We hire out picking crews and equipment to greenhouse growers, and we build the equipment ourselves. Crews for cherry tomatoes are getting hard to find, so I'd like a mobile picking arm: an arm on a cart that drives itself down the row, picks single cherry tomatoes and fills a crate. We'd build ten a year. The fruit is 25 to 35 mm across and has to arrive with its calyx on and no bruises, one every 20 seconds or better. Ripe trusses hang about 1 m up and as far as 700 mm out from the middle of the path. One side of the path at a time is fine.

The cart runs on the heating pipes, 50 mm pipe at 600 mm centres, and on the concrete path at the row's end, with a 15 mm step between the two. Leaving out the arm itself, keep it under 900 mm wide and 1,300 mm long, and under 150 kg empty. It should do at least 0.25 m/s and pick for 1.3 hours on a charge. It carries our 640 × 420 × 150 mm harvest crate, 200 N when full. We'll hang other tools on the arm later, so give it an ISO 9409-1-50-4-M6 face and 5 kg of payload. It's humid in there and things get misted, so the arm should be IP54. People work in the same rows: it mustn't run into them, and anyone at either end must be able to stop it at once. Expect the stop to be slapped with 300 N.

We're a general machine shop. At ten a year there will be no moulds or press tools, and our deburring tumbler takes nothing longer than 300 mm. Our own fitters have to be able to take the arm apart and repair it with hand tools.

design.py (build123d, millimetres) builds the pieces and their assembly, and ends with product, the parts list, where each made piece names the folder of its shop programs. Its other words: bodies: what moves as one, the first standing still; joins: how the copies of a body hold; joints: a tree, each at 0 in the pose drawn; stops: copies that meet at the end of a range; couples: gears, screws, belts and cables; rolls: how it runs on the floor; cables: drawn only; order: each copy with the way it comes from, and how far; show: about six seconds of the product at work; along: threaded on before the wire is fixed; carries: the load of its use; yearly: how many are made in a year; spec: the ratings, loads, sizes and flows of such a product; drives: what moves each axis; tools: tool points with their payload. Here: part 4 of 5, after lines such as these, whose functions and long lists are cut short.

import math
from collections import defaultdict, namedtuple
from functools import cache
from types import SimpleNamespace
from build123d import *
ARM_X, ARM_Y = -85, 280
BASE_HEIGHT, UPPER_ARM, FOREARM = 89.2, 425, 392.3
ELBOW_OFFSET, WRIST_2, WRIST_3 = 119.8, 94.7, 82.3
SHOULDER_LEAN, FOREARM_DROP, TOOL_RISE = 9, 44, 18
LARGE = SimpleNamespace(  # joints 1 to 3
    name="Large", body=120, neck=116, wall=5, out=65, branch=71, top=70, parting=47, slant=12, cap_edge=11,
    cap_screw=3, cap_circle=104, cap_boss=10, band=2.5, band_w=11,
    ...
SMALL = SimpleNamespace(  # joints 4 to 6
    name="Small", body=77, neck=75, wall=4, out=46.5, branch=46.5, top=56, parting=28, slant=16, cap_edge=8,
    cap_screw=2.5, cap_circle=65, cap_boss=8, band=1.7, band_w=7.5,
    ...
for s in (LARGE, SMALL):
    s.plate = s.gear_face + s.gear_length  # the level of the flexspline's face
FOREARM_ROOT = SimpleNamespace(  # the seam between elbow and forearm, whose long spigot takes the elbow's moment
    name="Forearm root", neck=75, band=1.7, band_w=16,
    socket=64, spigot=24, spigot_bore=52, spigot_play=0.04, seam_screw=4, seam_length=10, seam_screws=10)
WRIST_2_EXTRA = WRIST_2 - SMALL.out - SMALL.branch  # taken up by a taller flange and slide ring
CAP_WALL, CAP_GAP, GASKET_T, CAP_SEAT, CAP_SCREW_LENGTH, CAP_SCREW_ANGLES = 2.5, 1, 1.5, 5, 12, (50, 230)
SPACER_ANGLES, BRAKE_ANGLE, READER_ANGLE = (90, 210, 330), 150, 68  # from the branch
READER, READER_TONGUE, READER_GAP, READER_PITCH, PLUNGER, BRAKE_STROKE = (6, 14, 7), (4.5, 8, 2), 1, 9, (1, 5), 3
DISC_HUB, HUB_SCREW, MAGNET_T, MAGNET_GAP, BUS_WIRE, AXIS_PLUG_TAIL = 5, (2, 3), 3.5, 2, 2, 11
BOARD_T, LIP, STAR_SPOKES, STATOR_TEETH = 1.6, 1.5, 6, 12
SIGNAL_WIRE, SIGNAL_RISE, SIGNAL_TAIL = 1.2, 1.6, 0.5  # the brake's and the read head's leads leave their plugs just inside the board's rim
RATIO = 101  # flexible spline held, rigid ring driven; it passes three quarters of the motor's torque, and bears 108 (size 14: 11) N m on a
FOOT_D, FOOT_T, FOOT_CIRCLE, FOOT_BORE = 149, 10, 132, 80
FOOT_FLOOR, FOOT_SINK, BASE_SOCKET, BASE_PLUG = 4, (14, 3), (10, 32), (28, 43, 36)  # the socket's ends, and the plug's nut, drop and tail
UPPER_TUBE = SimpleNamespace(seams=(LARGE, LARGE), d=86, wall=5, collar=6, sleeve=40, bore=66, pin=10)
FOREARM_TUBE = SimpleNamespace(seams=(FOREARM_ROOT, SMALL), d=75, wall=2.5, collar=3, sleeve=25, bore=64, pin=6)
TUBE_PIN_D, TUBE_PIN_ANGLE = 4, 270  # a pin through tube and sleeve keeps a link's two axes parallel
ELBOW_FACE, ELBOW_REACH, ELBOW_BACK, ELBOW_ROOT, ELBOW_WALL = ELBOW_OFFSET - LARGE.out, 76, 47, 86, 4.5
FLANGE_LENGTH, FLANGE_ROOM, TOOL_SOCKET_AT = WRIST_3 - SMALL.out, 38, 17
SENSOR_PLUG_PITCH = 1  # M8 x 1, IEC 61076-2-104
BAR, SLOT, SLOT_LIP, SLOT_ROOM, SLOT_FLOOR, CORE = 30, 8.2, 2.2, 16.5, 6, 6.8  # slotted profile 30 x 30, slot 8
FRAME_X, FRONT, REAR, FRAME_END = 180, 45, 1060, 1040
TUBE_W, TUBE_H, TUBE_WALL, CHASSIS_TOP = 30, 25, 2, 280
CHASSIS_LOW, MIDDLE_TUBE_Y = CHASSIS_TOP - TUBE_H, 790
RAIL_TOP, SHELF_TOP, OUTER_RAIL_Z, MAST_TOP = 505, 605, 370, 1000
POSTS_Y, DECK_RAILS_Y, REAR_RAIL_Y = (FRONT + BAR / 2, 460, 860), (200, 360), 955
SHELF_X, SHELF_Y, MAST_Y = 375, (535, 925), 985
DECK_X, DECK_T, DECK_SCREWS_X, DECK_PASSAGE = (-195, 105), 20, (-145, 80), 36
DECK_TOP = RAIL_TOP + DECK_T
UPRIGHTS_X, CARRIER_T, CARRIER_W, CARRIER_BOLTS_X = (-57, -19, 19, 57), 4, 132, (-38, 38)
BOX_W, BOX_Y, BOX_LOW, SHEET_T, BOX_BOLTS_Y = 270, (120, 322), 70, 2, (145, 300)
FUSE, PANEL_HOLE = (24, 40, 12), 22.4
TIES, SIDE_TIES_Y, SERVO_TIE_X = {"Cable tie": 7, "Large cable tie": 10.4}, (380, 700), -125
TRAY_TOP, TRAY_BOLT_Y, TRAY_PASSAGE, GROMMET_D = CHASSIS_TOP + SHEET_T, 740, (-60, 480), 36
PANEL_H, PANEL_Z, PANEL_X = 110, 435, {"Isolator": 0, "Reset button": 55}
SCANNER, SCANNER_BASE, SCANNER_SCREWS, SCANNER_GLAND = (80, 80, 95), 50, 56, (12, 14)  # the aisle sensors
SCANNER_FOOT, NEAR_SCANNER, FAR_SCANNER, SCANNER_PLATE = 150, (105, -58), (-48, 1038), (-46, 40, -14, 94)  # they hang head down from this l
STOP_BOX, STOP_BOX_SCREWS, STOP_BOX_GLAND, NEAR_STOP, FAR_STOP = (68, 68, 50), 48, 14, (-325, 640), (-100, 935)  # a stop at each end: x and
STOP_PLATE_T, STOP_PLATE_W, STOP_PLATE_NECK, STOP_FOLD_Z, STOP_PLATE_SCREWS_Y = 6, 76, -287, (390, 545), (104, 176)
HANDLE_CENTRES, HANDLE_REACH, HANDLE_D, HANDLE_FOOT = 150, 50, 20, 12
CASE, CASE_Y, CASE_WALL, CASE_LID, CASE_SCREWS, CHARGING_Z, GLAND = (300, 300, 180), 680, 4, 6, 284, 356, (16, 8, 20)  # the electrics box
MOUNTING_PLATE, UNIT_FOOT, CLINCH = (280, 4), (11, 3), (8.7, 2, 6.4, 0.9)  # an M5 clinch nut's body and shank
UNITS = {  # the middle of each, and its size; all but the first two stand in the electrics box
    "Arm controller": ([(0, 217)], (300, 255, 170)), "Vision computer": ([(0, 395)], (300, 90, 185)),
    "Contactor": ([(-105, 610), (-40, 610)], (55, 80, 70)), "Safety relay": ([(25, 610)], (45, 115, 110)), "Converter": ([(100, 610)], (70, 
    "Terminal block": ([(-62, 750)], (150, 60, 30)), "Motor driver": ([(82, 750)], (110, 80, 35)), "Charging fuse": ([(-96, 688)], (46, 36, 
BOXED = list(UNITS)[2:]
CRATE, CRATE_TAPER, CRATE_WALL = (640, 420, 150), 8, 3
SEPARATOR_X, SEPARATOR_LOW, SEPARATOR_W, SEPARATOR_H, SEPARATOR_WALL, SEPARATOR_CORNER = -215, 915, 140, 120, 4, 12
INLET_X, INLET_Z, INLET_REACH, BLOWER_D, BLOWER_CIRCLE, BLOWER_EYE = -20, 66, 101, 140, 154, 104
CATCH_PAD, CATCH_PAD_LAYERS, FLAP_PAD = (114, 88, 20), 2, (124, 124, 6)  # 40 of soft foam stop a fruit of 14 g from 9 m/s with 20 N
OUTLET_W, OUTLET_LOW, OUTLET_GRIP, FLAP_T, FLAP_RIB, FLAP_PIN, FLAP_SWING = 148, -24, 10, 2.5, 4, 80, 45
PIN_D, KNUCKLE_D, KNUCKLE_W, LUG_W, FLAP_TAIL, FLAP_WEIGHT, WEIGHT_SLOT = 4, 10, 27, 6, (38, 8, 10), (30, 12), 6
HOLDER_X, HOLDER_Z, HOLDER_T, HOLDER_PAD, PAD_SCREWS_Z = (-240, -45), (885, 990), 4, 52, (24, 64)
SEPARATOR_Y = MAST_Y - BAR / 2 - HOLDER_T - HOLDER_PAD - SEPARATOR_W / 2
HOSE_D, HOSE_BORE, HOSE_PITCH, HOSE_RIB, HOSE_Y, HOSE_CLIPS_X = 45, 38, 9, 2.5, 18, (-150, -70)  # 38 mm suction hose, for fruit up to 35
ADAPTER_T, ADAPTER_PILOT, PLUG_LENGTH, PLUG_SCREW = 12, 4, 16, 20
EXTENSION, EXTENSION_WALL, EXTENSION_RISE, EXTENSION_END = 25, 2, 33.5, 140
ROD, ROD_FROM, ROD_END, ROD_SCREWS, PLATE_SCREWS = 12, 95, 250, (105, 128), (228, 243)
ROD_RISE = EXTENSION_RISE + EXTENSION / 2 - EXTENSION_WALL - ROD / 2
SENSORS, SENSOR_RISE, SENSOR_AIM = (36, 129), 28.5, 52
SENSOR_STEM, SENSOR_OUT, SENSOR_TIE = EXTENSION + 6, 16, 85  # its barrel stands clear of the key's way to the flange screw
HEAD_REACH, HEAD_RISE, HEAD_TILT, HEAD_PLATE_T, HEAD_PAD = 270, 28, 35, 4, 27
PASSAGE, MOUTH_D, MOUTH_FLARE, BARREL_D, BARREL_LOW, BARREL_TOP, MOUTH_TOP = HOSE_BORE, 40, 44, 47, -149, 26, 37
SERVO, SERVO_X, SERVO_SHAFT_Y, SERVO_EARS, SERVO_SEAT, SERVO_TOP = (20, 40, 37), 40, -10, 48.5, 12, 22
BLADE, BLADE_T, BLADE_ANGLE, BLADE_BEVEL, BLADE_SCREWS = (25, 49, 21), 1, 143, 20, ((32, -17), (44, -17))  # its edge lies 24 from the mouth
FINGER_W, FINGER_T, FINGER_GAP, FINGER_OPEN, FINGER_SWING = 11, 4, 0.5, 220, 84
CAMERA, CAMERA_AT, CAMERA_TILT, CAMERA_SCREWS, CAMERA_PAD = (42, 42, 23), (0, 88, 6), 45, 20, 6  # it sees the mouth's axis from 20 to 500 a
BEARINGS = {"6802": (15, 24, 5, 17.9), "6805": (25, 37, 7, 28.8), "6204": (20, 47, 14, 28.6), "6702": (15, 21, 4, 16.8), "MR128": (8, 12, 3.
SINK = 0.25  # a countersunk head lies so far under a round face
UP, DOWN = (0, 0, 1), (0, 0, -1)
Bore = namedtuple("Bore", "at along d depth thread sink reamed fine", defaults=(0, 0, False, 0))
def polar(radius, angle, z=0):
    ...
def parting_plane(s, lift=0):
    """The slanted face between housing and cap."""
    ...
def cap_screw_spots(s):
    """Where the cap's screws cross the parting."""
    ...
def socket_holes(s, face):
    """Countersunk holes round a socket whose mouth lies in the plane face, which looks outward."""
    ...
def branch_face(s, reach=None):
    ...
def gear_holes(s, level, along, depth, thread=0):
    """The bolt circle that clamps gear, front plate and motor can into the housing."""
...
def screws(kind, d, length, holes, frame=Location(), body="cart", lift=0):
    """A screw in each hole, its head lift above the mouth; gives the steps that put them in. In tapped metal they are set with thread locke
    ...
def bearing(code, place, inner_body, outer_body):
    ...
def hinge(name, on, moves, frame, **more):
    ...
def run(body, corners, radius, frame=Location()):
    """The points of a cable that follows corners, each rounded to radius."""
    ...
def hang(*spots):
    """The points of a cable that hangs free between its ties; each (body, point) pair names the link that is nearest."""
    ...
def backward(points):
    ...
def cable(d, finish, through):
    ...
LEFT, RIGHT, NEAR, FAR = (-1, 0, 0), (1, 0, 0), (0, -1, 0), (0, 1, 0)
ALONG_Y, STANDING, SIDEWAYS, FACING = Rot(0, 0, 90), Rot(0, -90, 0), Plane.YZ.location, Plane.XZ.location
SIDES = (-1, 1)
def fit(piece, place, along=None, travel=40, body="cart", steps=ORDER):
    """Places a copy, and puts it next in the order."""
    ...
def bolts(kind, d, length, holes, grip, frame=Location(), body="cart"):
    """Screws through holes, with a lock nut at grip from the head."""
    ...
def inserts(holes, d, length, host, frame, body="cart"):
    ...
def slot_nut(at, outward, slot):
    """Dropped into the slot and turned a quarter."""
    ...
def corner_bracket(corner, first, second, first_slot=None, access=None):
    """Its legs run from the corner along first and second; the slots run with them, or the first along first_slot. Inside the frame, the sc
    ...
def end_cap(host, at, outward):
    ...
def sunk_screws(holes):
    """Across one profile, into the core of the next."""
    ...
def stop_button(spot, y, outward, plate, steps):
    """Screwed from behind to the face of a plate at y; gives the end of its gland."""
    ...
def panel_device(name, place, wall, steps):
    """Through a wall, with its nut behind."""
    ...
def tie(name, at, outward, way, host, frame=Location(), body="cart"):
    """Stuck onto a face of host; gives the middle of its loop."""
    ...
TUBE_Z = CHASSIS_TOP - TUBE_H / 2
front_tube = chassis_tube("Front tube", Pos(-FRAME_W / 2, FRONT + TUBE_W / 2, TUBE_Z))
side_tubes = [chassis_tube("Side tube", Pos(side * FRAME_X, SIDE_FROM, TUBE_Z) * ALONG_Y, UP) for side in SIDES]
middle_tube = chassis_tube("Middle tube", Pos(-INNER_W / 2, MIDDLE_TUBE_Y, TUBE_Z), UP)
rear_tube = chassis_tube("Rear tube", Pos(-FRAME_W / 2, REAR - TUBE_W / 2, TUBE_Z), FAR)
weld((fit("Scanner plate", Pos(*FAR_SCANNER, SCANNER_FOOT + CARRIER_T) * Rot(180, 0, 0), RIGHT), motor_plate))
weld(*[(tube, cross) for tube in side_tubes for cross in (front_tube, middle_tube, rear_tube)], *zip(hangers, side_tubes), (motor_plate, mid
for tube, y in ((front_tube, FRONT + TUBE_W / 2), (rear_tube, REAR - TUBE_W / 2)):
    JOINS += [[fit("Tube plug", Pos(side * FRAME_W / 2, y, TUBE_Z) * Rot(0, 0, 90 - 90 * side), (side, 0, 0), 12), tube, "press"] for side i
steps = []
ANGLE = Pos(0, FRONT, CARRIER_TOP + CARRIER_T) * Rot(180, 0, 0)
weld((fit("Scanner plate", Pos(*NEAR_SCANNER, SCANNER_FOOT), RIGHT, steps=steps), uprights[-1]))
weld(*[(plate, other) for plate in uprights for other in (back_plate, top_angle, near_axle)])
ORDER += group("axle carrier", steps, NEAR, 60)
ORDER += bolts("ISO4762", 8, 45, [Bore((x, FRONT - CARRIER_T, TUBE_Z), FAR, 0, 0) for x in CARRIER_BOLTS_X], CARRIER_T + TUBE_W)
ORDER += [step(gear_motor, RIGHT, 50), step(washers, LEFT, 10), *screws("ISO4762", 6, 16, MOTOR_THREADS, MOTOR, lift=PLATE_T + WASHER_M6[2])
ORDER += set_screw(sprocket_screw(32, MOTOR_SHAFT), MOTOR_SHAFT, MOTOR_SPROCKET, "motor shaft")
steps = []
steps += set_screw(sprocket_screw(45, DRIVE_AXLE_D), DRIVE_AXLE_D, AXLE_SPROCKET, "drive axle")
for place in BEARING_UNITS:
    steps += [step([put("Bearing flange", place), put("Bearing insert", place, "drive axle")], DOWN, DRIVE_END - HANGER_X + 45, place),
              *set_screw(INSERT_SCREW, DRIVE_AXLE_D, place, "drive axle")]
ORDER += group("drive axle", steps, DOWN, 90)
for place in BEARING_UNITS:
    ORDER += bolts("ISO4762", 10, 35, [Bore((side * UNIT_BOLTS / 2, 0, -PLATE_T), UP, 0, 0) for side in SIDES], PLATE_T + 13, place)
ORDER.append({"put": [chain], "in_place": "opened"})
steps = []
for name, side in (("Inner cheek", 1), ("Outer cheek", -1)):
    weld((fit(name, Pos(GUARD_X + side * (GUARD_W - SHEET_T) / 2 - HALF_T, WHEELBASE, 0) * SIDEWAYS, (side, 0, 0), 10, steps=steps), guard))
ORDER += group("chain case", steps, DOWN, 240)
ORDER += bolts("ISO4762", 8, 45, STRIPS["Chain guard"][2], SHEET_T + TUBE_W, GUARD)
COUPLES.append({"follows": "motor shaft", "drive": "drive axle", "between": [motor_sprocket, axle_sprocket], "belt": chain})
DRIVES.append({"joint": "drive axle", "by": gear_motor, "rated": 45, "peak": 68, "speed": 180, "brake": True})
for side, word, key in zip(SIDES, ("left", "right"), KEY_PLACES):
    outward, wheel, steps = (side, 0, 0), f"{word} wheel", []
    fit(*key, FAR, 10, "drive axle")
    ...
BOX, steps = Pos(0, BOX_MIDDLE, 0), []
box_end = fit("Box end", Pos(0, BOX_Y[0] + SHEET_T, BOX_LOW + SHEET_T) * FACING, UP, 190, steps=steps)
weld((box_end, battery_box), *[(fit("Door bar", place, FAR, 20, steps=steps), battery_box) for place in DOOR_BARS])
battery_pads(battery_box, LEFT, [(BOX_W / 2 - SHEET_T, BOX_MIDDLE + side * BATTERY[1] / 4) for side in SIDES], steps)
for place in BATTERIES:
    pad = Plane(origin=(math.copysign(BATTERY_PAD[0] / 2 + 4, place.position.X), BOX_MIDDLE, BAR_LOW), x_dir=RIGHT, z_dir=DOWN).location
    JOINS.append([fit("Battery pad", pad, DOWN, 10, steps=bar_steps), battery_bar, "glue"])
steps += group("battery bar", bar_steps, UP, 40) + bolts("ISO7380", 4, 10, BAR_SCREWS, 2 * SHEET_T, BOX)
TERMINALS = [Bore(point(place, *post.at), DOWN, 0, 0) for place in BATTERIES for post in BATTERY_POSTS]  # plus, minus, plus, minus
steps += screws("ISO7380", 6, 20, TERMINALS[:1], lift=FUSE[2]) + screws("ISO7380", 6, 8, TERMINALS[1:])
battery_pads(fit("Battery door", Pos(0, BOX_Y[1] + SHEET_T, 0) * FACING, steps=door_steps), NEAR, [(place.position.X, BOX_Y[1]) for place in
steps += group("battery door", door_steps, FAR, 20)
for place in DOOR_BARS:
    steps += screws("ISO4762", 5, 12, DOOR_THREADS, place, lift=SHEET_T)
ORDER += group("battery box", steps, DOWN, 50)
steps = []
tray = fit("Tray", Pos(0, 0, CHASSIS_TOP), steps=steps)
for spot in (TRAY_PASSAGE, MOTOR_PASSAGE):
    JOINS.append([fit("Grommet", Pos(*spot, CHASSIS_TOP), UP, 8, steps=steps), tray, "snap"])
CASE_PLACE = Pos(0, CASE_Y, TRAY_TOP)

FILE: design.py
clinch_nuts = [standard("Clinch nut M5", "CLINCH M5", Pos(hole.at[0], CASE_Y + hole.at[1], CHASSIS_TOP) * Rot(180, 0, 0)) for hole in CASE_LUG_HOLES]
JOINS += [[nut, tray, "press"] for nut in clinch_nuts]
steps.append(step(clinch_nuts, DOWN, 6))
fit("Electrics box", CASE_PLACE, UP, steps=steps)
steps += screws("ISO7380", 5, 10, CASE_LUG_HOLES, CASE_PLACE)
fit("Mounting plate", CASE_PLACE, UP, CASE[2], steps=steps)
steps += screws("ISO7380", 4, 10, BOSS_THREADS, CASE_PLACE, lift=MOUNTING_PLATE[1])
UNIT_PLACES = {name: [Pos(*spot, TRAY_TOP + (BOSS_TOP + MOUNTING_PLATE[1]) * (name in BOXED)) for spot in spots] for name, (spots, _) in UNITS.items()}
for name, places in UNIT_PLACES.items():
    for place in places:
        fit(name, place, UP, CASE[2], steps=steps)
        steps += screws("ISO7380", 4, 8, unit_screws(name), place, lift=0 if name in BOXED else SHEET_T)
CHARGING = CASE_PLACE * Plane(origin=CHARGING_HOLE.at, x_dir=FAR, z_dir=RIGHT).location
panel_device("Charging socket", CHARGING, CASE_WALL, steps)
for hole in GLAND_THREADS.values():
    fit("Cable gland", CASE_PLACE * Plane(origin=hole.at, z_dir=-Vector(hole.along)).location, -Vector(hole.along), 12, steps=steps)
fit("Electrics lid", CASE_PLACE, UP, 20, steps=steps)
ORDER += group("tray", steps + screws("ISO7380", 4, 16, CASE_THREADS, CASE_PLACE, lift=CASE_LID), UP, 70)
for ys, grip in ((BOX_BOLTS_Y, 2 * SHEET_T + TUBE_H), ((TRAY_BOLT_Y,), SHEET_T + TUBE_H)):
    ORDER += bolts("ISO4762", 8, 40, [Bore((x, y, TRAY_TOP), DOWN, 0, 0) for x, y in TRAY_BOLTS if y in ys], grip)

# Posts and rails
RAIL_Z, SHELF_Z, POST_TOP = RAIL_TOP - BAR / 2, SHELF_TOP - BAR / 2, RAIL_TOP - BAR
POST_SPOTS = [(side * FRAME_X, y) for side in SIDES for y in POSTS_Y]
ORDER.append(step([put("Post", Pos(x, y, CHASSIS_TOP) * STANDING) for x, y in POST_SPOTS], UP, 40))
ORDER += screws("ISO7380", 8, 45, [Bore((x, y, CHASSIS_LOW), UP, 0, 0) for x, y in POST_SPOTS])
for side in SIDES:
    outward = (side, 0, 0)
    rail = fit("Outer rail", Pos(side * (FRAME_X + BAR), FRONT, OUTER_RAIL_Z) * ALONG_Y, outward)
    end_cap(rail, (side * (FRAME_X + BAR), FRONT + PROFILES["Outer rail"].length, OUTER_RAIL_Z), FAR)
    for y, way in ((POSTS_Y[0], 1), (POSTS_Y[0], -1), (POSTS_Y[1], 1)):
        ORDER += corner_bracket((side * FRAME_W / 2, y, OUTER_RAIL_Z + way * BAR / 2), outward, (0, 0, way), FAR)
ORDER += screws("ISO7380", 8, 20, [Bore((x, CARRIER_T, z), NEAR, 0, 0) for x, _, z in (hole.at for hole in top_angle_holes())], ANGLE)
steps = []
fit("Left top rail", Pos(-FRAME_X, FRONT, RAIL_Z) * ALONG_Y, steps=steps)
steps.append(step([put("Cross rail", Pos(-INNER_W / 2, y, RAIL_Z)) for y in (POSTS_Y[0], *DECK_RAILS_Y, REAR_RAIL_Y)], RIGHT, 20))
fit("Right top rail", Pos(FRAME_X, FRONT, RAIL_Z) * ALONG_Y, RIGHT, steps=steps)
steps += sunk_screws([Bore((side * FRAME_W / 2, y, RAIL_Z), (-side, 0, 0), 0, 0) for side in SIDES for y in (*DECK_RAILS_Y, REAR_RAIL_Y)])
SHELF_SPOTS = [(side * FRAME_X, y) for side in SIDES for y in SHELF_Y]
mast = put("Mast", Pos(-FRAME_X, MAST_Y, RAIL_TOP) * STANDING)
steps.append(step([*[put("Shelf post", Pos(x, y, RAIL_TOP) * STANDING) for x, y in SHELF_SPOTS], mast], UP, 20))
steps += sunk_screws([Bore((x, y, POST_TOP), UP, 0, 0) for x, y in (*SHELF_SPOTS, (-FRAME_X, MAST_Y))])
ORDER += group("top frame", steps, UP, 40)
ORDER += sunk_screws([Bore((x, y, RAIL_TOP), DOWN, 0, 0) for x, y in POST_SPOTS])
for side in SIDES:
    ORDER += corner_bracket((side * INNER_W / 2, POSTS_Y[0], POST_TOP), (-side, 0, 0), DOWN, access=NEAR)
    ORDER += corner_bracket((side * FRAME_X, SHELF_Y[0] - BAR / 2, RAIL_TOP), NEAR, UP)
ORDER += corner_bracket((-FRAME_X, MAST_Y + BAR / 2, RAIL_TOP), FAR, UP)
end_cap(mast, (-FRAME_X, MAST_Y, MAST_TOP), UP)
shelf_rails = [put("Shelf rail", Pos(-SHELF_LENGTH / 2, y, SHELF_Z)) for y in SHELF_Y]
ORDER += [step(shelf_rails, UP, 20), *sunk_screws([Bore((x, y, SHELF_TOP), DOWN, 0, 0) for x, y in SHELF_SPOTS])]
for side in SIDES:
    rail = fit("Shelf side", Pos(side * SHELF_X, SHELF_Y[side < 0] - side * BAR / 2, SHELF_Z) * Rot(0, 0, 90 * side), (side, 0, 0))
    ORDER += sunk_screws([Bore((side * (SHELF_X + BAR / 2), y, SHELF_Z), (-side, 0, 0), 0, 0) for y in SHELF_Y])
    for y, way in zip(SHELF_Y, SIDES):
        end_cap(rail, (side * SHELF_X, y + way * BAR / 2, SHELF_Z), (0, way, 0))

# Switch panel, near stop, handle and deck
PANEL, steps = Pos(0, FRAME_END + SHEET_T, RAIL_Z) * FACING, []
fit("Switch panel", PANEL, steps=steps)
for name, x in PANEL_X.items():
    panel_device(name, Plane(origin=(x, FRAME_END + SHEET_T, PANEL_Z), x_dir=RIGHT, z_dir=FAR).location, SHEET_T, steps)
ORDER += group("switch panel", steps, FAR, 50) + screws("ISO7380", 8, 20, [Bore((side * FRAME_X, 0, 0), UP, 0, 0) for side in SIDES], PANEL)
steps = []
ORDER += [slot_nut((-FRAME_W / 2, y, RAIL_Z), LEFT, FAR) for y in STOP_PLATE_SCREWS_Y]
fit("Stop plate", Location(), steps=steps)
near_stop = stop_button(NEAR_STOP, STOP_FACE, NEAR, STOP_PLATE_T, steps)
ORDER += group("near stop", steps, LEFT, 60) + screws("ISO7380", 6, 12, [Bore((-FRAME_W / 2, y, RAIL_Z), RIGHT, 0, 0) for y in STOP_PLATE_SCREWS_Y], lift=STOP_PLATE_T)
SCANNERS = [Pos(*NEAR_SCANNER, SCANNER_FOOT) * Rot(0, 180, 0), Pos(*FAR_SCANNER, SCANNER_FOOT) * Rot(180, 0, 0)]
for place, outward in zip(SCANNERS, (NEAR, FAR)):
    fit("Aisle sensor", place, outward, 60)
    ORDER += screws("ISO4762", 5, 12, SCANNER_UNDER, place, lift=CARRIER_T)
HANDLE = Plane(origin=(0, SHELF_Y[1] + BAR / 2, SHELF_Z), x_dir=RIGHT, z_dir=FAR).location
ORDER += [slot_nut(point(HANDLE, hole.at[0], 0, 0), FAR, RIGHT) for hole in HANDLE_HOLES]
fit("Handle", HANDLE, FAR)
ORDER += [{**driven, "travel": HANDLE_REACH + 15} for driven in screws("ISO4762", 6, 20, HANDLE_HOLES, HANDLE)]
DECK = Pos(ARM_X, ARM_Y, DECK_TOP)
ORDER += [slot_nut((ARM_X + x, ARM_Y + y, RAIL_TOP), UP, RIGHT) for x, y in DECK_SCREWS]
deck = fit("Deck", DECK, UP)
ORDER += screws("ISO4762", 6, 20, [Bore((x, y, -DECK_SINK), DOWN, 0, 0) for x, y in DECK_SCREWS], DECK)
dowels = [standard("Dowel 8x20", "ISO2338 8x20", DECK * Pos(x, y, -12)) for x, y in DECK_DOWELS]
JOINS += [[dowel, deck, "press"] for dowel in dowels]
ORDER.append(step(dowels, UP, 20))


# ---------------------------------------------------------------- the arm, from the foot outward
FOOT = Pos(ARM_X, ARM_Y, DECK_TOP) * Rot(0, 0, -90)
AXIS_1 = FOOT * Pos(0, 0, BASE_HEIGHT)
AXIS_2 = AXIS_1 * Pos(LARGE.branch + LARGE.out, 0, 0) * Rot(0, 90, 0) * Rot(0, 0, 180 + SHOULDER_LEAN)
AXIS_3 = AXIS_2 * Pos(UPPER_ARM, 0, 0) * Rot(0, 0, 180)
ELBOW_OPEN = 90 - SHOULDER_LEAN - FOREARM_DROP  # between upper arm and forearm
ELBOW = AXIS_3 * Pos(0, 0, -ELBOW_OFFSET) * Rot(0, 0, ELBOW_OPEN)
AXIS_4 = ELBOW * Pos(FOREARM, 0, 0) * Rot(0, 180, 0)
AXIS_5 = AXIS_4 * Pos(0, 0, -SMALL.out - SMALL.branch) * Rot(0, 0, 90 - FOREARM_DROP - TOOL_RISE) * Rot(0, -90, 0)
AXIS_6 = AXIS_5 * Pos(0, 0, -WRIST_2) * Rot(0, 0, 90) * Rot(0, -90, 0)
FLANGE = AXIS_6 * Pos(0, 0, -WRIST_3)
WIRES = ("black rubber", "red rubber", "grey rubber")  # return, 48 V, shielded bus pair

for s in (LARGE, SMALL):
    n, g = s.name, s.grams
    gear = f"strain wave gear unit size {s.gear_size}, hat type, hollow, 100:1, with sealed crossed roller output bearing, {s.gear} across, {s.gear_length} long, momentary peak {s.shock} N m"
    motor = f"frameless brushless motor 48 V {s.watts} W, {s.motor_torque} N m, stator {s.stator} x {s.stack_to - s.stack_from}"
    made(f"{n} housing", CAST, GREY)
    made(f"{n} cap", "PA12", BLUE)
    made(f"{n} cap gasket", "foam", "grey rubber")  # closed-cell EPDM
    made(f"{n} output flange", ALU, BRIGHT)
    made(f"{n} output tube", ALU, BRIGHT)
    made(f"{n} slide ring", "PTFE", "light grey plastic")
    made(f"{n} seam band", "rubber EPDM", "black rubber")
    made(f"{n} front plate", ALU, BRIGHT)
    made(f"{n} motor can", ALU, BRIGHT)
    made(f"{n} rotor shaft", "alloy steel 42CrMo4", "steel")
    made(f"{n} brake star", "spring steel", "blackened steel")  # strip, hardened and tempered
    made(f"{n} brake collar", "phosphor bronze", "bronze")
    made(f"{n} drive board", "FR4", "green plastic")
    bought(f"{n} crossed roller ring", gear, "bearing steel 100Cr6", "steel", g["outer"])
    bought(f"{n} circular spline", gear, "bearing steel 100Cr6", "steel", g["rigid"], threads=threads(output_holes(s, s.gear_face, UP, output_thread(s), output_thread(s))))
    bought(f"{n} flexspline", gear, "alloy steel 42CrMo4", "blackened steel", g["flex"])
    bought(f"{n} wave generator", gear, "bearing steel 100Cr6", "steel", g["wave"])
    bought(f"{n} stator", motor, "electrical steel M270-35A", "copper", g["stator"])
    bought(f"{n} rotor", motor, "steel C45", "blackened steel", g["rotor"])
    bought(f"{n} code disc", f"reflective optical encoder disc {s.disc} with index and set-screw hub", ALU, "chrome", round(s.disc / 7), threads=threads([hub_screws(s)["code disc"]]))
    bought(f"{n} magnet ring", f"magnetic absolute encoder ring {s.magnet} with set-screw hub", "stainless steel 430", "blackened steel", round(s.magnet / 3),
           threads=threads([hub_screws(s)["magnet ring"]]))
    bought(f"{n} shaft seal", f"radial shaft seal {shaft_sizes(s).end} x {s.seal[0]} x {s.seal[1]}", "rubber NBR", "black rubber", s.seal[1] / 2)
    for part in ("inner", "outer"):
        bought(f"Bearing {s.tube_bearing} {part} ring", "shielded ball bearing {}, {} x {} x {}".format(s.tube_bearing, *BEARINGS[s.tube_bearing]), "bearing steel 100Cr6", "steel", g["tube_ring"])
    bought(f"{n} bearing spring", f"nested wave spring for bearing {BEARINGS[s.bearing][1]}, free height {s.preload_free}, {s.preload_newtons} N at {s.preload_fitted}",
           "spring steel", "blackened steel", g["preload"], flexible=True)
    solenoid = f"tubular pull solenoid {s.solenoid}, 48 V 2 W, with sprung pin"
    bought(f"{n} brake solenoid", solenoid, STEEL, "zinc steel", g["solenoid"], threads=threads([Bore((0, 0, 0), DOWN, 4, 5)], male=True))
    bought(f"{n} brake pin", solenoid, "bearing steel 100Cr6", "steel", 1.5)
    bought(f"{n} wave washer", f"nested wave spring for shaft {shaft_sizes(s).end}, 3 waves, {s.spring_turns} turns of {s.spring_strip}, free height {s.spring_free}, "
           f"{s.spring_newtons} N at {s.spring_fitted}", "spring steel", "blackened steel", g["spring"], flexible=True)
    bought(f"{n} circlip", f"circlip DIN 471 {shaft_sizes(s).end} x {s.clip}", "spring steel", "blackened steel", 1, flexible=True)
    bought(f"{n} board spacer", f"hexagon spacer M{s.spacer} x {s.board - s.rear}, male and female", "brass C360", "brass", 4,
           threads=threads([Bore((0, 0, 0), DOWN, s.spacer, s.spacer_stud)], male=True) + threads([Bore((0, 0, s.board - s.rear), DOWN, s.spacer, 7)]))
made("Wrist 2 output flange", ALU, BRIGHT)
made("Wrist 2 slide ring", "PTFE", "white plastic")
made("Tube seam band", "rubber EPDM", "#7f8796 rubber", "Large seam band")
made("Foot", ALU, BRIGHT)
made("Elbow", CAST, GREY)
made("Tool flange", ALU, BRIGHT)
for link in ("Upper arm", "Forearm"):
    made(f"{link} tube", ALU, BRIGHT)
    made(f"{link} tube end", ALU, BRIGHT)
made("Forearm root", ALU, BRIGHT)
made("Forearm root seam band", "rubber EPDM", "#7f8796 rubber")
bought("Encoder read head", "reflective optical encoder read head 3.3 V, channels A, B and index", "PBT-GF30", BLACK, 2)
SOCKET_THREADS = [Bore((0, 0, 0), UP, 22, BASE_SOCKET[0], fine=1.5), Bore((0, 0, -BASE_SOCKET[1]), UP, 22, 12, fine=1.5)]
bought("Base socket", "keyed panel socket M22 x 1.5 with gasket and flying leads, 4 poles, 48 V 20 A, IP67", "PA6", BLACK, 25, threads=threads(SOCKET_THREADS, male=True))
bought("Base plug", "keyed angled plug M22 x 1.5 with coupling nut and gland, 4 poles, 48 V 20 A, IP67", "PA6", BLACK, 30, threads=threads([SOCKET_THREADS[1]._replace(depth=9)]))
bought("Tool socket", "panel socket M8 x 1, 8 poles, 12 V 0.6 A", "brass C360", "nickel", 7,
       threads=threads([Bore((0, 0, 0), DOWN, 8, 12, fine=SENSOR_PLUG_PITCH), Bore((0, 0, 6), DOWN, 8, 4, fine=SENSOR_PLUG_PITCH)], male=True))
bought("Tool plug", "angled plug M8 x 1 with coupling nut, 8 poles, for three sensor leads", "PBT-GF30", BLACK, 6,
       threads=threads([Bore((0, 0, 2), UP, 8, 4.5, fine=SENSOR_PLUG_PITCH)]))


def link_wires(s):
    """Return, 48 V and bus pair side by side: the diameter of each, and how far it lies off the middle."""
    return [(s.wire, -s.wire - 0.3), (s.wire, 0), (BUS_WIRE, (s.wire + BUS_WIRE) / 2 + 0.3)]


def joint_module(name, s, axis, case, output, socket, limits, case_moves=False):
    """One joint: its housing is on the body case; its output flange on the body output, in the socket whose mouth is the plane socket."""
    n, rotor, z = s.name, f"{name} rotor", shaft_sizes(s)
    seam, extra = axis * Pos(0, 0, -s.out), WRIST_2_EXTRA if name == "wrist 2" else 0
    fixed = {p: put(f"{n} {p}", seam, case) for p in ("motor can", "stator", "front plate", "crossed roller ring", "flexspline", "bearing spring")}
    fast = {p: put(f"{n} {p}", seam, rotor) for p in ("rotor shaft", "rotor", "wave generator", "code disc", "brake collar", "wave washer", "circlip")}
    star = put(f"{n} brake star", seam * Rot(0, 0, BRAKE_ANGLE + 180 / STAR_SPOKES), f"{name} brake star")
    slow = {p: put(f"{'Wrist 2' if extra and p in ('output flange', 'slide ring') else n} {p}", socket * Pos(0, 0, extra), output)
            for p in ("circular spline", "output flange", "output tube", "shaft seal", "slide ring")}
    slow["magnet ring"] = put(f"{n} magnet ring", seam, output)
    front, rear = (bearing(s.bearing, seam * Pos(0, 0, level), rotor, case) for level in (z.front, z.rear))
    steady = [put(f"Bearing {s.tube_bearing} {part} ring", seam * Pos(0, 0, z.steady), body) for part, body in (("inner", output), ("outer", rotor))]
    housing, cap = put(f"{n} housing", axis, case), put(f"{n} cap", axis, case)
    gasket = put(f"{n} cap gasket", axis * parting_plane(s).location, case)
    head = put("Encoder read head", seam * reader_place(s), case)
    brake, pin = seam * Pos(*polar(s.brake_r, BRAKE_ANGLE, s.rear)), f"{name} brake pin"
    solenoid = [put(f"{n} brake solenoid", brake, case), put(f"{n} brake pin", brake, pin)]
    posts = [Bore(polar(s.spacer_circle / 2, a, s.rear), DOWN, s.spacer, 0) for a in SPACER_ANGLES]
    spacers = [put(f"{n} board spacer", seam * Pos(*post.at), case) for post in posts]
    board = put(f"{n} drive board", seam * Pos(0, 0, s.board), case)
    JOINS.extend([[fixed["stator"], fixed["motor can"], "glue"], [fast["rotor"], fast["rotor shaft"], "glue"], [fast["wave generator"], fast["rotor shaft"], "press"],
                  [front[0], fast["rotor shaft"], "press"], [rear[0], fast["rotor shaft"], "press"], [front[1], fixed["front plate"], "press"],
                  [steady[1], fast["rotor shaft"], "press"], [fast["circlip"], fast["rotor shaft"], "snap"],
                  [slow["output tube"], slow["output flange"], "glue"], [slow["shaft seal"], slow["output flange"], "press"]])
    under = lambda names, travel=s.board: step(names, DOWN, travel, seam)
    over = lambda names, travel=s.top: step(names, UP, travel, seam)

    def with_set_screw(piece, copy, body):
        hole = hub_screws(s)[piece]
        return [over(copy), *screws("ISO4026", *HUB_SCREW, [hole], seam, body, HUB_SCREW[1] + 0.2 - hole.depth)]

    steps = [step(housing),
             *group(f"{name} stator", [step(fixed["motor can"]), under(fixed["stator"], s.stack_to), under(fixed["bearing spring"])], DOWN, s.board, seam),
             *group(f"{name} shaft", [step(fast["rotor shaft"]), over(fast["rotor"]), over(rear, s.seat)], DOWN, s.board, seam),
             *group(f"{name} front bearing", [step(fixed["front plate"]), over(front, s.seat)], DOWN, s.ring_end, seam),  # pressed on by its inner ring
             under([fixed["crossed roller ring"], fixed["flexspline"], slow["circular spline"], fast["wave generator"]], s.ring_end),
             *screws("ISO4762", s.screw, s.fixed_length, gear_holes(s, s.gear_from, UP, 0), seam, case),
             *group(f"{name} output", [step(slow["output flange"]), over(slow["shaft seal"], s.seat), over(slow["output tube"], s.seat)], DOWN, s.board, seam),
             *screws("ISO4762", s.screw, s.output_length, output_holes(s, extra + s.floor, UP, 0), socket, output), over(steady),
             over(head), *screws("ISO4762", 2, 12, can_rear_holes(s)[3:5], seam, case, READER[2]), *with_set_screw("code disc", fast["code disc"], rotor), over(solenoid),
             *with_set_screw("brake collar", fast["brake collar"], rotor), over(star), over(fast["wave washer"]), over(fast["circlip"]),
             *with_set_screw("magnet ring", slow["magnet ring"], output), over(spacers), over(board),
             *screws("ISO4762", s.spacer, 6, posts, seam, case, s.board + BOARD_T - s.rear),
             over(gasket, s.seat), over(cap, s.seat),
             *screws("ISO4762", s.cap_screw, CAP_SCREW_LENGTH, [Bore(at, DOWN, 0, 0) for at in cap_screw_spots(s)], axis, case, CAP_SEAT),
             under(slow["slide ring"], s.seat)]
    hinge(name, *((output, case) if case_moves else (case, output)), seam, range=limits)
    hinge(rotor, case, rotor, seam)
    hinge(f"{name} brake slip", rotor, f"{name} brake star", seam, holds_by=[fast["wave washer"], star])
    hinge(pin, case, pin, brake, type="slide", range=[0, BRAKE_STROKE], holds_by=solenoid)
    STOPS.extend({"joint": pin, "at": end, "between": solenoid} for end in (0, BRAKE_STROKE))
    COUPLES.append({"follows": rotor, "drive": name, "ratio": -RATIO if case_moves else RATIO, "between": [fast["wave generator"], slow["circular spline"]], "unit": True})
    DRIVES.append({"joint": name, "by": [fixed["stator"], fast["rotor"]], "rated": s.rated, "peak": s.peak, "speed": 180, "brake": True})
    # Motor, brake and encoder leads swing out round the star and rise over the board's rim, to plugs on its top that stand clear of the housing when the cap is off.
    level, bus_level, (inner, outer) = s.board + BOARD_T + s.plug_rise, s.board + BOARD_T + SIGNAL_RISE, s.plug_tails
    way, bend = Vector(polar(1, s.motor_way)), 3.2 * s.wire
    for k, spot in zip((-1, 0, 1), phase_spots(s)):
        tail = Vector(s.motor_tail) + polar(k * s.motor_pitch, s.motor_way + 90)
        riser = tail + way * (math.sqrt(s.wire_r ** 2 - tail.cross(way).Z ** 2) - tail.dot(way))
        corners = ((spot, s.stack_to + s.winding), (spot, s.rear + bend), (riser, s.rear + bend + 4), (riser, level), (tail - way * s.plug_length, level))
        cable(s.wire, "yellow rubber", run(case, [(at.X, at.Y, height) for at, height in corners], bend, seam))
    for start, angle in ((s.brake_r + s.solenoid / 2, BRAKE_ANGLE), (s.disc / 2 + 0.8 + READER[0], READER_ANGLE)):
        corners = ((start, s.rear + 4), (s.wire_r, s.rear + 4), (s.wire_r, bus_level), (s.board_d / 2 - SIGNAL_TAIL, bus_level))
        cable(SIGNAL_WIRE, "white rubber", run(case, [polar(radius, angle, height) for radius, height in corners], 3.2 * SIGNAL_WIRE, seam))
    # The link wires run from their headers down the output tube, and down beside the motor into the branch.
    # They are threaded in a braided sleeve, before their plugs are fitted. The sleeve is left off, and each plug is drawn as its wires
    tails = [(s.plug_length, -s.plug_pitch / 2, level), (s.plug_length, s.plug_pitch / 2, level), (0, s.bus_y, bus_level)]
    down_tube = lambda tail, d, spot: run(case, [tail, (*spot, tail[2]), (*spot, s.star - 5)], 3.3 * d, seam)
    wrist_tails = [(-side * SMALL.plug_pitch / 2, AXIS_PLUG_TAIL, s.board + BOARD_T + SMALL.plug_rise) for side in SIDES] + [(inner, s.bus_y, bus_level)]
    return SimpleNamespace(
        steps=steps, housing=housing, seam=seam,
        tube=[down_tube((inner - plug, y, height), d, (0, row)) for (plug, y, height), (d, row) in zip(tails, link_wires(s))],
        wrists=[down_tube(tail, d, (-row, 0)) for tail, (d, row) in zip(wrist_tails, link_wires(SMALL))],
        tool=down_tube((0, AXIS_PLUG_TAIL - 3, bus_level), BUS_WIRE, (0, 0)),
        branch=[run(case, [(outer - plug, y, height), (s.wire_r, row, height), (s.wire_r, row, s.out), (s.branch + 6, row, s.out)], 3.3 * d, seam)
                for (plug, y, height), (d, row) in zip(tails, link_wires(s))])


def close_seam(s, face, body, host, band=None):
    """The screws round the socket of host, whose mouth is the frame face, and the band over them."""
    steps = screws("ISO10642", s.seam_screw, s.seam_length, socket_holes(s, Plane.XY), face, body, -SINK)
    JOINS.append([band := put(band or f"{s.name} seam band", face, body), host, "press"])
    return steps + [{"put": [band], "in_place": "opened"}]  # stretched over the link and rolled into its seat


def link_tube(name, link, start, body):
    """A tube and its two bonded and pinned ends, which reach along z from the mouth of one socket."""
    place, kinds = start * Pos(0, 0, link.collar), ["Forearm root" if s is FOREARM_ROOT else f"{name} tube end" for s in link.seams]
    tube = put(f"{name} tube", place, body)
    ends = [put(kind, at, body) for kind, at in zip(kinds, (start, start * Pos(0, 0, tube_length(link) + 2 * link.collar) * Rot(0, 180, 0)))]
    pins = [standard(f"Dowel {TUBE_PIN_D}x{link.pin}", f"ISO2338 {TUBE_PIN_D}x{link.pin}", place * Plane(origin=hole.at, z_dir=hole.along).location, body)
            for hole in tube_pin_holes(link)]
    JOINS.extend([*([end, tube, "glue"] for end in ends), *([pin, end, "press"] for pin, end in zip(pins, ends))])
    steps = [step(tube), step(ends[0], DOWN, link.sleeve + 10, start), step(ends[1], UP, link.sleeve + 10, start), step(pins, polar(1, TUBE_PIN_ANGLE), link.pin + 2, start)]
    return group(f"{name.lower()} tube", steps, UP, 30, start)


def mouth(axis, s):
    return axis * branch_face(s).location


FLIP = Rot(0, 180, 0)
FOOT_MOUTH, ELBOW_MOUTH, FLANGE_MOUTH = FOOT * Pos(0, 0, FOOT_TOP), ELBOW * Pos(0, 0, ELBOW_FACE), FLANGE * Pos(0, 0, FLANGE_LENGTH)
FOREARM_MOUTH, FULL = ELBOW * branch_face(FOREARM_ROOT, ELBOW_REACH).location, [-360, 360]
# The ranges are the arm's own, and the controller keeps each joint's count of turns while it is off.
# With hose and outside leads on, it is set to keep the base within 100 degrees of this pose, the wrists within 120, and the neck within 1.1 m of the hose clips.
base = joint_module("base", LARGE, AXIS_1, "shoulder link", "cart", FOOT_MOUTH, FULL, case_moves=True)
shoulder = joint_module("shoulder", LARGE, AXIS_2, "upper arm", "shoulder link", mouth(AXIS_1, LARGE), FULL, case_moves=True)
elbow = joint_module("elbow", LARGE, AXIS_3, "upper arm", "forearm", ELBOW_MOUTH, [20 - ELBOW_OPEN, 340 - ELBOW_OPEN])
wrist_1 = joint_module("wrist 1", SMALL, AXIS_4, "forearm", "wrist 1 link", mouth(AXIS_5, SMALL), FULL)
wrist_2 = joint_module("wrist 2", SMALL, AXIS_5, "wrist 1 link", "wrist 2 link", mouth(AXIS_6, SMALL), FULL)
wrist_3 = joint_module("wrist 3", SMALL, AXIS_6, "wrist 2 link", "tool", FLANGE_MOUTH, FULL)
foot, elbow_casting, tool_flange = put("Foot", FOOT), put("Elbow", ELBOW, "forearm"), put("Tool flange", FLANGE, "tool")
tool_socket = tool_flange_holes()[1][-1]
SOCKET_PLACE = FLANGE * Plane(origin=tool_socket.at, x_dir=DOWN, z_dir=-Vector(tool_socket.along)).location
SHOULDER_STEPS = [  # on the bench, where a driver reaches all round both seams
    *shoulder.steps, *link_tube("Upper arm", UPPER_TUBE, mouth(AXIS_2, LARGE), "upper arm"), *close_seam(LARGE, mouth(AXIS_2, LARGE), "upper arm", shoulder.housing, "Tube seam band"),
    *group("base joint", base.steps, DOWN, 40, AXIS_2), *close_seam(LARGE, mouth(AXIS_1, LARGE), "shoulder link", base.housing)]

ARM_STEPS = [
    *group("shoulder", SHOULDER_STEPS, UP, 40), *close_seam(LARGE, FOOT_MOUTH, "cart", foot),
    *group("elbow joint", elbow.steps, DOWN, 40, mouth(AXIS_3, LARGE)), *close_seam(LARGE, mouth(AXIS_3, LARGE), "upper arm", elbow.housing, "Tube seam band"),
    *group("forearm", [step(elbow_casting), *link_tube("Forearm", FOREARM_TUBE, FOREARM_MOUTH, "forearm"), *close_seam(FOREARM_ROOT, FOREARM_MOUTH, "forearm", elbow_casting)],
           DOWN, 40, ELBOW), *close_seam(LARGE, ELBOW_MOUTH, "forearm", elbow_casting),
    *group("wrist 1 joint", wrist_1.steps, DOWN, 30, mouth(AXIS_4, SMALL)), *close_seam(SMALL, mouth(AXIS_4, SMALL), "forearm", wrist_1.housing),
    *group("outer wrists", [*wrist_2.steps, *group("wrist 3 joint", wrist_3.steps, DOWN, 30, AXIS_5), *close_seam(SMALL, mouth(AXIS_6, SMALL), "wrist 2 link", wrist_3.housing)],
           DOWN, 30, AXIS_4), *close_seam(SMALL, mouth(AXIS_5, SMALL), "wrist 1 link", wrist_2.housing),
    step(tool_flange, DOWN, 30, FLANGE), *close_seam(SMALL, FLANGE_MOUTH, "tool", tool_flange),
    *[step(put(piece, SOCKET_PLACE, "tool"), UP, 20, SOCKET_PLACE) for piece in ("Tool socket", "Tool plug")]]


def twisted(first, second, aside):
    """Joins two runs of a wire that goes half round its neighbours on the way."""
    body, end, way = first[-1]
    return [*first, [body, list((Vector(end) + Vector(second[0][1])) / 2 + aside), way], *second]


for k, colour in enumerate(WIRES):
    (heavy, wide), (light, row) = link_wires(LARGE)[k], link_wires(SMALL)[k]
    through_elbow = run("forearm", [(0, row, ELBOW_FACE), (0, row, 0), (ELBOW_REACH, row, 0)], 30, ELBOW)
    cable(heavy, colour, twisted(base.branch[k], backward(shoulder.tube[k]), Vector(UP) * 1.6 * wide))
    cable(heavy, colour, twisted(shoulder.branch[k], backward(elbow.branch[k]), Vector(FAR) * 1.6 * wide))
    cable(light, colour, elbow.wrists[k] + through_elbow + backward(wrist_1.branch[k]))
    cable(light, colour, wrist_1.tube[k] + backward(wrist_2.branch[k]))
    cable(light, colour, wrist_2.tube[k] + backward(wrist_3.branch[k]))
cable(BUS_WIRE, "grey rubber", wrist_3.tool + run("tool", [(0, 0, FLANGE_LENGTH), (0, 0, TOOL_SOCKET_AT), (0, 12 - SMALL.neck / 2, TOOL_SOCKET_AT)], 10, FLANGE))
steps = [step(foot)]
fit("Base socket", DECK, DOWN, 15, steps=steps)
fit("Panel nut", DECK * Pos(0, 0, FOOT_FLOOR), UP, 25, steps=steps)
ORDER += group("foot", steps, UP, BASE_SOCKET[1] + 5)
ORDER += screws("ISO4762", 8, 25, [Bore((x, y, FOOT_T - FOOT_SINK[1]), DOWN, 0, 0) for x, y, _ in FOOT_BOLTS], FOOT) + ARM_STEPS
ORDER.append({"put": [put("Base plug", DECK)], "path": [[0, 0, -14], [DECK_X[1] - ARM_X + BASE_PLUG[0] / 2 + 4, 0, 0], [0, 0, 80]]})

# ---------------------------------------------------------------- the tool on the flange
TOOL = FLANGE * Plane(origin=(0, 0, 0), x_dir=DOWN, z_dir=LEFT).location  # x leaves the flange, z points to the extension
ADAPTER, EXTENSION_PLACE, ROD_PLACE, HEAD_PLACE = TOOL * SIDEWAYS, TOOL * Pos(0, 0, EXTENSION_RISE), TOOL * Pos(0, 0, ROD_RISE), TOOL * HEAD_ON_TOOL
SERVO_UNIT = "metal-gear servo 7.4 V, 2 N m, 40 x 20, with disc horn"
made("Adapter", ALU, BRIGHT)
made("Extension", PROFILE, BRIGHT)
made("Extension plug", "PA12", "light grey plastic")
made("Rod", ALU, "#26282e anodised aluminium")
made("Head plate", "aluminium 5052-H32", "#b9b0b8 anodised aluminium")
made("Head body", "PA12", "#17181f paint")
made("Mouth", "PA12", "white plastic")
made("Neck", ALU, "#2a2d40 anodised aluminium")
made("Blade", "stainless steel 420", "stainless steel")
made("Finger", "PA12", "white plastic")
bought("Distance sensor", "angled optical distance sensor M5, 12 V 20 mA", "PBT-GF30", "white plastic", 7, threads=threads([Bore((0, 0, 0), DOWN, 5, SENSOR_STEM)], male=True))
bought("Servo", SERVO_UNIT, "PA6-GF30", BLACK, 55)
bought("Servo shaft", SERVO_UNIT, "steel C45", "steel", 9, threads=threads(HORN_THREADS))
bought("Camera", "short-range depth camera 42 x 42 x 23, field 87 x 58 degrees, 70 to 500 mm, USB 5 V 0.4 A", "ABS", BLACK, 60, threads=threads(CAMERA_THREADS))
bought("Beam sensor", "reflective light beam sensor 5 mm, 12 V 15 mA", "PBT-GF30", BLACK, 1)


def on_tool(piece, place, along=None, travel=30, steps=ORDER, frame=TOOL, body="tool"):
    return fit(piece, place, along and heading(frame, *along), travel, body, steps)


tool_steps = []  # the tool is built on the bench, and goes on and off by four screws
adapter = on_tool("Adapter", ADAPTER, steps=tool_steps)
bought("Diamond pin", "diamond locating pin 6 x 16, hardened and ground, head g6, shank m6", "bearing steel 100Cr6", "steel", 3)
dowel = put("Diamond pin", ADAPTER * Pos(*ADAPTER_DOWEL), "tool")
tool_steps.append(step(dowel, LEFT, 16, TOOL))
extension = on_tool("Extension", EXTENSION_PLACE, RIGHT, steps=tool_steps)
JOINS += [[dowel, adapter, "press"], [extension, adapter, "glue"]]  # the bond takes up the raw tube's play
tool_steps += screws("ISO7380", 4, 10, [Bore((PLUG_SCREW, 0, side * EXTENSION / 2), (0, 0, -side), 0, 0) for side in SIDES], EXTENSION_PLACE, "tool")
on_tool("Rod", ROD_PLACE, RIGHT, 60, tool_steps)
tool_steps += screws("ISO7380", 4, 8, rod_holes()[:2], ROD_PLACE, "tool", EXTENSION_WALL)
JOINS.append([on_tool("Extension plug", EXTENSION_PLACE, RIGHT, ROD_END - EXTENSION_END + 10, tool_steps), extension, "glue"])
for x in SENSORS:
    on_tool("Distance sensor", TOOL * Pos(x, -EXTENSION / 2, SENSOR_RISE) * Rot(0, SENSOR_AIM, 0) * Rot(90, 0, 0), NEAR, SENSOR_STEM + 5, tool_steps)
    nut = standard("Thin nut M5", "ISO4035 M5", TOOL * Plane(origin=(x, EXTENSION / 2, SENSOR_RISE), x_dir=RIGHT, z_dir=FAR).location, "tool")
    tool_steps.append(step(nut, FAR, 10, TOOL))
head_plate = on_tool("Head plate", HEAD_PLACE * Pos(0, -HEAD_PAD, 0) * FACING, FAR, steps=tool_steps)
tool_steps += screws("ISO7380", 4, 10, rod_holes()[2:], ROD_PLACE, "tool", HEAD_PLATE_T)
steps = []
in_head = lambda piece, place, along, travel=30, body="tool": on_tool(piece, HEAD_PLACE * place, along, travel, steps, HEAD_PLACE, body)
head_body = in_head("Head body", Location(), None)
steps += inserts(sum(HEAD_INSERTS.values(), []), 3, 4, head_body, HEAD_PLACE, "tool")
in_head("Neck", Location(), DOWN)
steps += screws("ISO7380", 3, 8, HEAD_INSERTS["neck"], HEAD_PLACE, "tool")
JOINS.append([in_head("Beam sensor", Plane(origin=BEAM_HOLE.at, z_dir=LEFT).location, LEFT, 12), head_body, "glue"])
servo = [put("Servo", HEAD_PLACE * PIVOT, "tool"), put("Servo shaft", HEAD_PLACE * PIVOT * Rot(0, 0, FINGER_OPEN), "finger")]
steps += [step(servo, RIGHT, 40, HEAD_PLACE), *screws("ISO7380", 3, 6, HEAD_INSERTS["servo"], HEAD_PLACE, "tool", 2.5)]
in_head("Camera", CAMERA_PLACE, LEFT, 60)
steps += screws("ISO4762", 3, 10, CAMERA_THREADS, HEAD_PLACE * CAMERA_PLACE, "tool", CAMERA_PAD)
in_head("Mouth", Location(), UP)
in_head("Blade", BLADE_PLACE * Pos(0, 0, MOUTH_TOP - BLADE_T), UP)
steps += screws("ISO7380", 3, 16, HEAD_INSERTS["blade"], HEAD_PLACE, "tool", MOUTH_TOP - BARREL_TOP)
finger = in_head("Finger", PIVOT * Rot(0, 0, FINGER_OPEN), UP, body="finger")
steps += screws("ISO7380", 3, 16, HORN_THREADS, HEAD_PLACE * PIVOT * Rot(0, 0, FINGER_OPEN), "finger", FINGER_LOW + FINGER_T - HORN_TOP)
tool_steps += group("head", steps, FAR, 70, HEAD_PLACE) + screws("ISO4762", 3, 8, HEAD_INSERTS["plate"], HEAD_PLACE, "tool", HEAD_PLATE_T)
ORDER += group("picking tool", tool_steps, RIGHT, 20, TOOL)
ORDER += [{**driven, "travel": EXTENSION_END + 10} for driven in screws("ISO4762", 6, 20, adapter_holes()[:4], ADAPTER, "tool")]
hinge("cutter", "tool", "finger", HEAD_PLACE * PIVOT * Pos(0, 0, SERVO_TOP) * FLIP, range=[0, FINGER_SWING])
DRIVES.append({"joint": "cutter", "by": servo, "rated": 0.9, "peak": 2, "speed": 300})

# ---------------------------------------------------------------- crate, separator and hose
crate = fit("Crate", Pos(0, sum(SHELF_Y) / 2, SHELF_TOP), UP, 20)
JOINS += [[crate, rail, "rests"] for rail in shelf_rails]
JOINS.append([fit("Crate mat", Pos(0, sum(SHELF_Y) / 2, SHELF_TOP + CRATE_WALL), UP, CRATE[2]), crate, "rests"])
HOLDER_FACE = MAST_Y - BAR / 2
ORDER += [slot_nut((x, HOLDER_FACE, z), NEAR, UP) for x, z in HOLDER_MAST_SCREWS]
steps = []
fit("Holder", Pos(HOLDER_X[0], HOLDER_FACE, HOLDER_Z[0]) * FACING, steps=steps)
far_stop = stop_button(FAR_STOP, HOLDER_FACE, FAR, HOLDER_T, steps)
ORDER += group("holder", steps, NEAR, 100)
ORDER += screws("ISO7380", 6, 12, [Bore((x, HOLDER_FACE - HOLDER_T, z), FAR, 0, 0) for x, z in HOLDER_MAST_SCREWS])
SEPARATOR, steps = Pos(SEPARATOR_X, SEPARATOR_Y, SEPARATOR_LOW), []
separator = fit("Separator", SEPARATOR, steps=steps)
steps += inserts(BLOWER_INSERTS, 4, 8, separator, SEPARATOR) + inserts(PAD_INSERTS, 5, 8, separator, SEPARATOR)
fit("Screen", SEPARATOR * Pos(0, 0, SEPARATOR_H), UP, steps=steps)
fit("Blower", SEPARATOR * Pos(0, 0, SEPARATOR_H + SCREEN_T), UP, steps=steps)
steps += screws("ISO4762", 4, 12, BLOWER_INSERTS, SEPARATOR, lift=SCREEN_T + 4)
backing = separator
for layer in range(CATCH_PAD_LAYERS):
    pad = fit("Catch pad", SEPARATOR * Pos(0, SHAFT_W / 2 - layer * CATCH_PAD[2], INLET_Z) * FACING, DOWN, SEPARATOR_H, steps=steps)
    JOINS.append([pad, backing, "glue"])
    backing = pad
outlet = fit("Outlet", SEPARATOR, DOWN, steps=steps)
JOINS.append([outlet, separator, "glue"])
FLAP, flap_steps = SEPARATOR * FLAP_PLACE, []
flap = fit("Flap", FLAP, body="flap", steps=flap_steps)
JOINS.append([fit("Flap pad", FLAP * Pos(FLAP_PIN, 0, -FLAP_RISE), UP, 10, "flap", flap_steps), flap, "glue"])
for side in SIDES:
    fit("Flap weight", FLAP * Plane(origin=(-FLAP_TAIL[0], side * FLAP_TAIL[2] / 2, 0), z_dir=(0, side, 0)).location, (0, side, 0), 10, "flap", flap_steps)
steps += group("flap", flap_steps + bolts("ISO4762", 8, 45, [WEIGHT_HOLE], WEIGHT_HOLE.depth, FLAP, "flap"), DOWN, 30)
flap_pin = standard("Dowel 4x40", "ISO2338 4x40", FLAP * Pos(0, LUGS_W / 2, 0) * FACING)
steps.append(step(flap_pin, NEAR, 50))
JOINS.append([flap_pin, outlet, "glue"])
hinge("flap", "cart", "flap", FLAP * Rot(-90, 0, 0), range=[0, FLAP_SWING], holds_by="load")
STOPS.extend({"joint": "flap", "at": end, "between": [flap, outlet]} for end in (0, FLAP_SWING))
ORDER += group("separator", steps, NEAR, 40) + screws("ISO4762", 5, 12, PAD_INSERTS, SEPARATOR, lift=HOLDER_T)
clips = []
for x in HOSE_CLIPS_X:
    ORDER.append(slot_nut((x, POSTS_Y[0], RAIL_TOP), UP, RIGHT))
    clips.append(fit("Hose clip", Pos(x, HOSE_Y, RAIL_TOP), UP))
    JOINS.append([fit("Clip sleeve", Pos(x, POSTS_Y[0], RAIL_TOP), UP, 12), clips[-1], "glue"])
    ORDER += screws("ISO7380", 6, 16, [CLIP_SCREW], Pos(x, HOSE_Y, RAIL_TOP))
hose = put("Hose")
ORDER.append({"put": [hose], "in_place": "threaded"})
JOINS += [[hose, holder, "press"] for holder in (separator, *clips)]

# ---------------------------------------------------------------- wiring
# 24 V, 60 A: two batteries in series, main fuse on the plus post, isolator, terminal block (10 mm2).
#   Its fused ways go to the vision computer (2.5 A) and the safety relay with its two aisle sensors (0.7 A).
# 24 V, 10 A from the charger: socket, charging fuse, and the battery's side of the isolator, so that it charges with the robot switched off.
#   The plug's pilot contact goes to the safety relay, which allows no travel while it is in.
# 24 V switched: two contactors in series feed arm controller (33 A peak), motor driver (22 A) and converter.
#   Emergency stop, by the button at either end: the safety relay tells arm controller and motor driver at once to brake on their motors (0.35 s at most),
#   and drops both contactors 0.5 s later (IEC 60204-1, category 1). It starts again by the reset button only, and only if both mirror contacts have shut.
#   Protective stop, by the aisle sensors: cart or arm brakes on its motors, the contactors stay in, and it goes on by itself 2 s after the field is clear.
#   In travel only the leading sensor counts, with the arm drawn in. Its field is as wide as the cart, reaches 0.5 m beyond the wheels, and
#   passes over stems thinner than a leg. While the cart stands on its brake and picks, the arm keeps within the cart's length, and both sensors
#   watch the path to 2 m beyond the wheels and stop the arm. Its own force limit stays on.
#   A board lets its brake pin go only under 600 rpm; if the supply fails in a move, it first brakes its motor, on the current that this gives back.
# 48 V, 15 A: arm controller, arm cable, base plug and socket, then red and black wires (1.5 mm2) and a bus pair from board to board; the controller plans the moves within this current.
#   The elbow's board feeds the wrists through a 5 A fuse and wires of 0.5 mm2.
#   Each board drives its motor (three phases, 13 A peak on 1.5 mm2; wrists 4.1 A on 0.5 mm2) and brake solenoid, and reads its code disc and magnet ring.
# 12 V, 0.6 A at the tool socket, through an electronic fuse on the last board: two distance sensors and the beam sensor, whose signals are divided down to 3.3 V.
# Motor driver: channel 1 the gear motor (11 A, 17 A peak), with its brake and encoder in a second cable; channel 2 the blower (9 A).
#   The blower is throttled to the fruit's size as the camera sees it, and stopped for the flap after every ten fruits that the beam sensor counts.
# 7.4 V, 5 A: converter, through the arm controller's tool output to the cutter's servo. 5 V by USB: the computer feeds the camera.
# A lead with several cores is drawn as one, and its lugs and ferrules are left off
def terminal(name, number, copy=0):
    return point(UNIT_PLACES[name][copy], *terminals(name)[number])


def lead(d, colour, *corners):
    cable(d, f"{colour} rubber", run("cart", corners, 3.2 * d))


def arch(start, level, end):
    """Up from one terminal, along at level and down onto another."""
    return start, (*start[:2], level), (*end[:2], level), end


def leaving(start, entry, reach):
    """Up from a terminal in the electrics box, and out through a gland to reach beyond the wall."""
    hole = GLAND_THREADS[entry]
    inside, outside = (Vector(point(CASE_PLACE, *hole.at)) + Vector(hole.along) * by for by in (GLAND[1] + 12, -reach))
    return start, (*start[:2], inside.Z), inside, outside


def at_height(corners, z):
    return (*tuple(corners[-1])[:2], z)


block_way, relay_way, driver_way = (lambda number, name=name: terminal(name, number) for name in ("Terminal block", "Safety relay", "Motor driver"))
minus_1, plus_2, minus_2 = [(*post.at[:2], post.at[2] + 3.3) for post in TERMINALS[1:]]
UNDER_TRAY, CHANNEL_X, PANEL_BACK = CHASSIS_LOW + 2, FRAME_X - BAR / 2 - 7.5, FRAME_END + SHEET_T + PANEL_DEVICE_BACK
lead(6, "red", *arch(minus_1, UNDER_TRAY, plus_2))
lead(6, "black", *leaving(block_way(4), "minus", CASE_Y - CASE[1] / 2 - TRAY_PASSAGE[1]), (*TRAY_PASSAGE, UNDER_TRAY), (*minus_2[:2], UNDER_TRAY), minus_2)
# The fused plus lead, in its sleeve: out of the box, round the near corner and along the left side to the isolator
fuse_end = Vector(TERMINALS[0].at) + (0, FUSE[0] / 2 - FUSE[1], FUSE[2] / 2 + 0.5)
side_ties = [tie("Large cable tie", (-FRAME_W / 2, y, TUBE_Z), LEFT, FAR, side_tubes[0]) for y in SIDE_TIES_Y]
cable(10, "black rubber", run("cart", [fuse_end, fuse_end - (0, 15, 0)], 0)
      + hang(*[("cart", p) for p in ((-85, 205, 250), (-40, 165, 262), (-22, 125, 264), (-36, 95, 245), (-75, 88, 222), (-135, 88, 221), (-182, 90, 232), (-209, 125, 252))])
      + run("cart", [(side_ties[0][0], 200, TUBE_Z), *side_ties, (side_ties[0][0], 800, TUBE_Z)], 0)
      + hang(*[("cart", p) for p in ((-206, 880, 290), (-182, 925, 335), (-115, 935, 398), (-45, 940, 428))])
      + run("cart", [(PANEL_X["Isolator"] - 4.5, PANEL_BACK - 12, PANEL_Z), (PANEL_X["Isolator"] - 4.5, PANEL_BACK, PANEL_Z)], 0))
# Inside the electrics box
for d, colour, aside, end in ((3.5, "red", 0, terminal("Charging fuse", 1)), (3.5, "black", 5, block_way(7))):
    start = point(CHARGING, aside, 0, PANEL_DEVICE_BACK)
    lead(d, colour, start, (end[0] + 25, *start[1:]), (*end[:2], CHARGING_Z), end)
start, end = point(CHARGING, -5, 0, PANEL_DEVICE_BACK), relay_way(8)
lead(3, "white", start, *arch((start[0] - 45, *start[1:]), 425, end))
for d, colour, start, level, end in (
        (6, "red", block_way(0), 392, terminal("Contactor", 3)), (6, "red", terminal("Contactor", 7), 392, terminal("Contactor", 1, 1)),
        (6, "red", terminal("Contactor", 7, 1), 392, block_way(6)), (4, "yellow", relay_way(0), 439, terminal("Contactor", 4)),
        (4, "yellow", relay_way(1), 425, terminal("Contactor", 5, 1)), (4, "grey", block_way(3), 432, relay_way(4)), (4, "yellow", relay_way(11), 425, driver_way(1)),
        (6, "grey", block_way(15), 357, driver_way(0)), (4, "grey", block_way(12), 370, terminal("Converter", 4))):
    lead(d, colour, *arch(start, level, end))
# To the buttons and sensors at both ends
for d, colour, start, entry, x, z in ((6, "red", block_way(14), "isolator", PANEL_X["Isolator"] + 4, PANEL_Z), (4, "blue", relay_way(5), "reset", PANEL_X["Reset button"], PANEL_Z),
                                      (6, "red", terminal("Charging fuse", 3), "charge", PANEL_X["Isolator"] + 1.8, PANEL_Z - 6)):
    lead(d, colour, *leaving(start, entry, 35), *[(x, y, z) for y in (POSTS_Y[2] + 70, PANEL_BACK)])
lead(4, "black", *leaving(relay_way(9), "far stop", 35), (*far_stop[:2], 462), far_stop)
corners = leaving(relay_way(2), "near stop", 65)

lead(4, "black", *corners, *[(corners[-1].X, y, z) for y, z in ((STOP_FACE + 20, corners[-1].Z), (STOP_FACE + 20, near_stop[2] - 20), (near_stop[1], near_stop[2] - 20))],
     (*near_stop[:2], near_stop[2] - 20), near_stop)
near_gland, far_gland = [point(place, 0, SCANNER[1] / 2 + SCANNER_GLAND[1], SCANNER_BASE / 2) for place in SCANNERS]
# The near sensor's lead runs down the left side and across the battery box's end; the far one's goes down beside the motor's leads
sensor_ties = [tie("Cable tie", (x, BOX_Y[0], 215), NEAR, RIGHT, box_end) for x in (-110, 80)]
corners, (_, tie_y, tie_z) = leaving(relay_way(3), "near sensor", 85), sensor_ties[0]
lead(4, "grey", *corners, (corners[-1].X, tie_y, corners[-1].Z), (corners[-1].X, tie_y, tie_z), (near_gland[0], tie_y, tie_z), (near_gland[0], tie_y, near_gland[2]), near_gland)
corners = leaving(relay_way(10), "far sensor", MOTOR_PASSAGE[1] - CASE_Y - CASE[1] / 2)
lead(4, "grey", *corners, (MOTOR_PASSAGE[0] + 9, corners[-1].Y, corners[-1].Z), (MOTOR_PASSAGE[0] + 9, corners[-1].Y, far_gland[2]),
     (far_gland[0], corners[-1].Y, far_gland[2]), far_gland)
# To the vision computer, and along the right side to the arm controller
corners = leaving(block_way(1), "computer", 38)
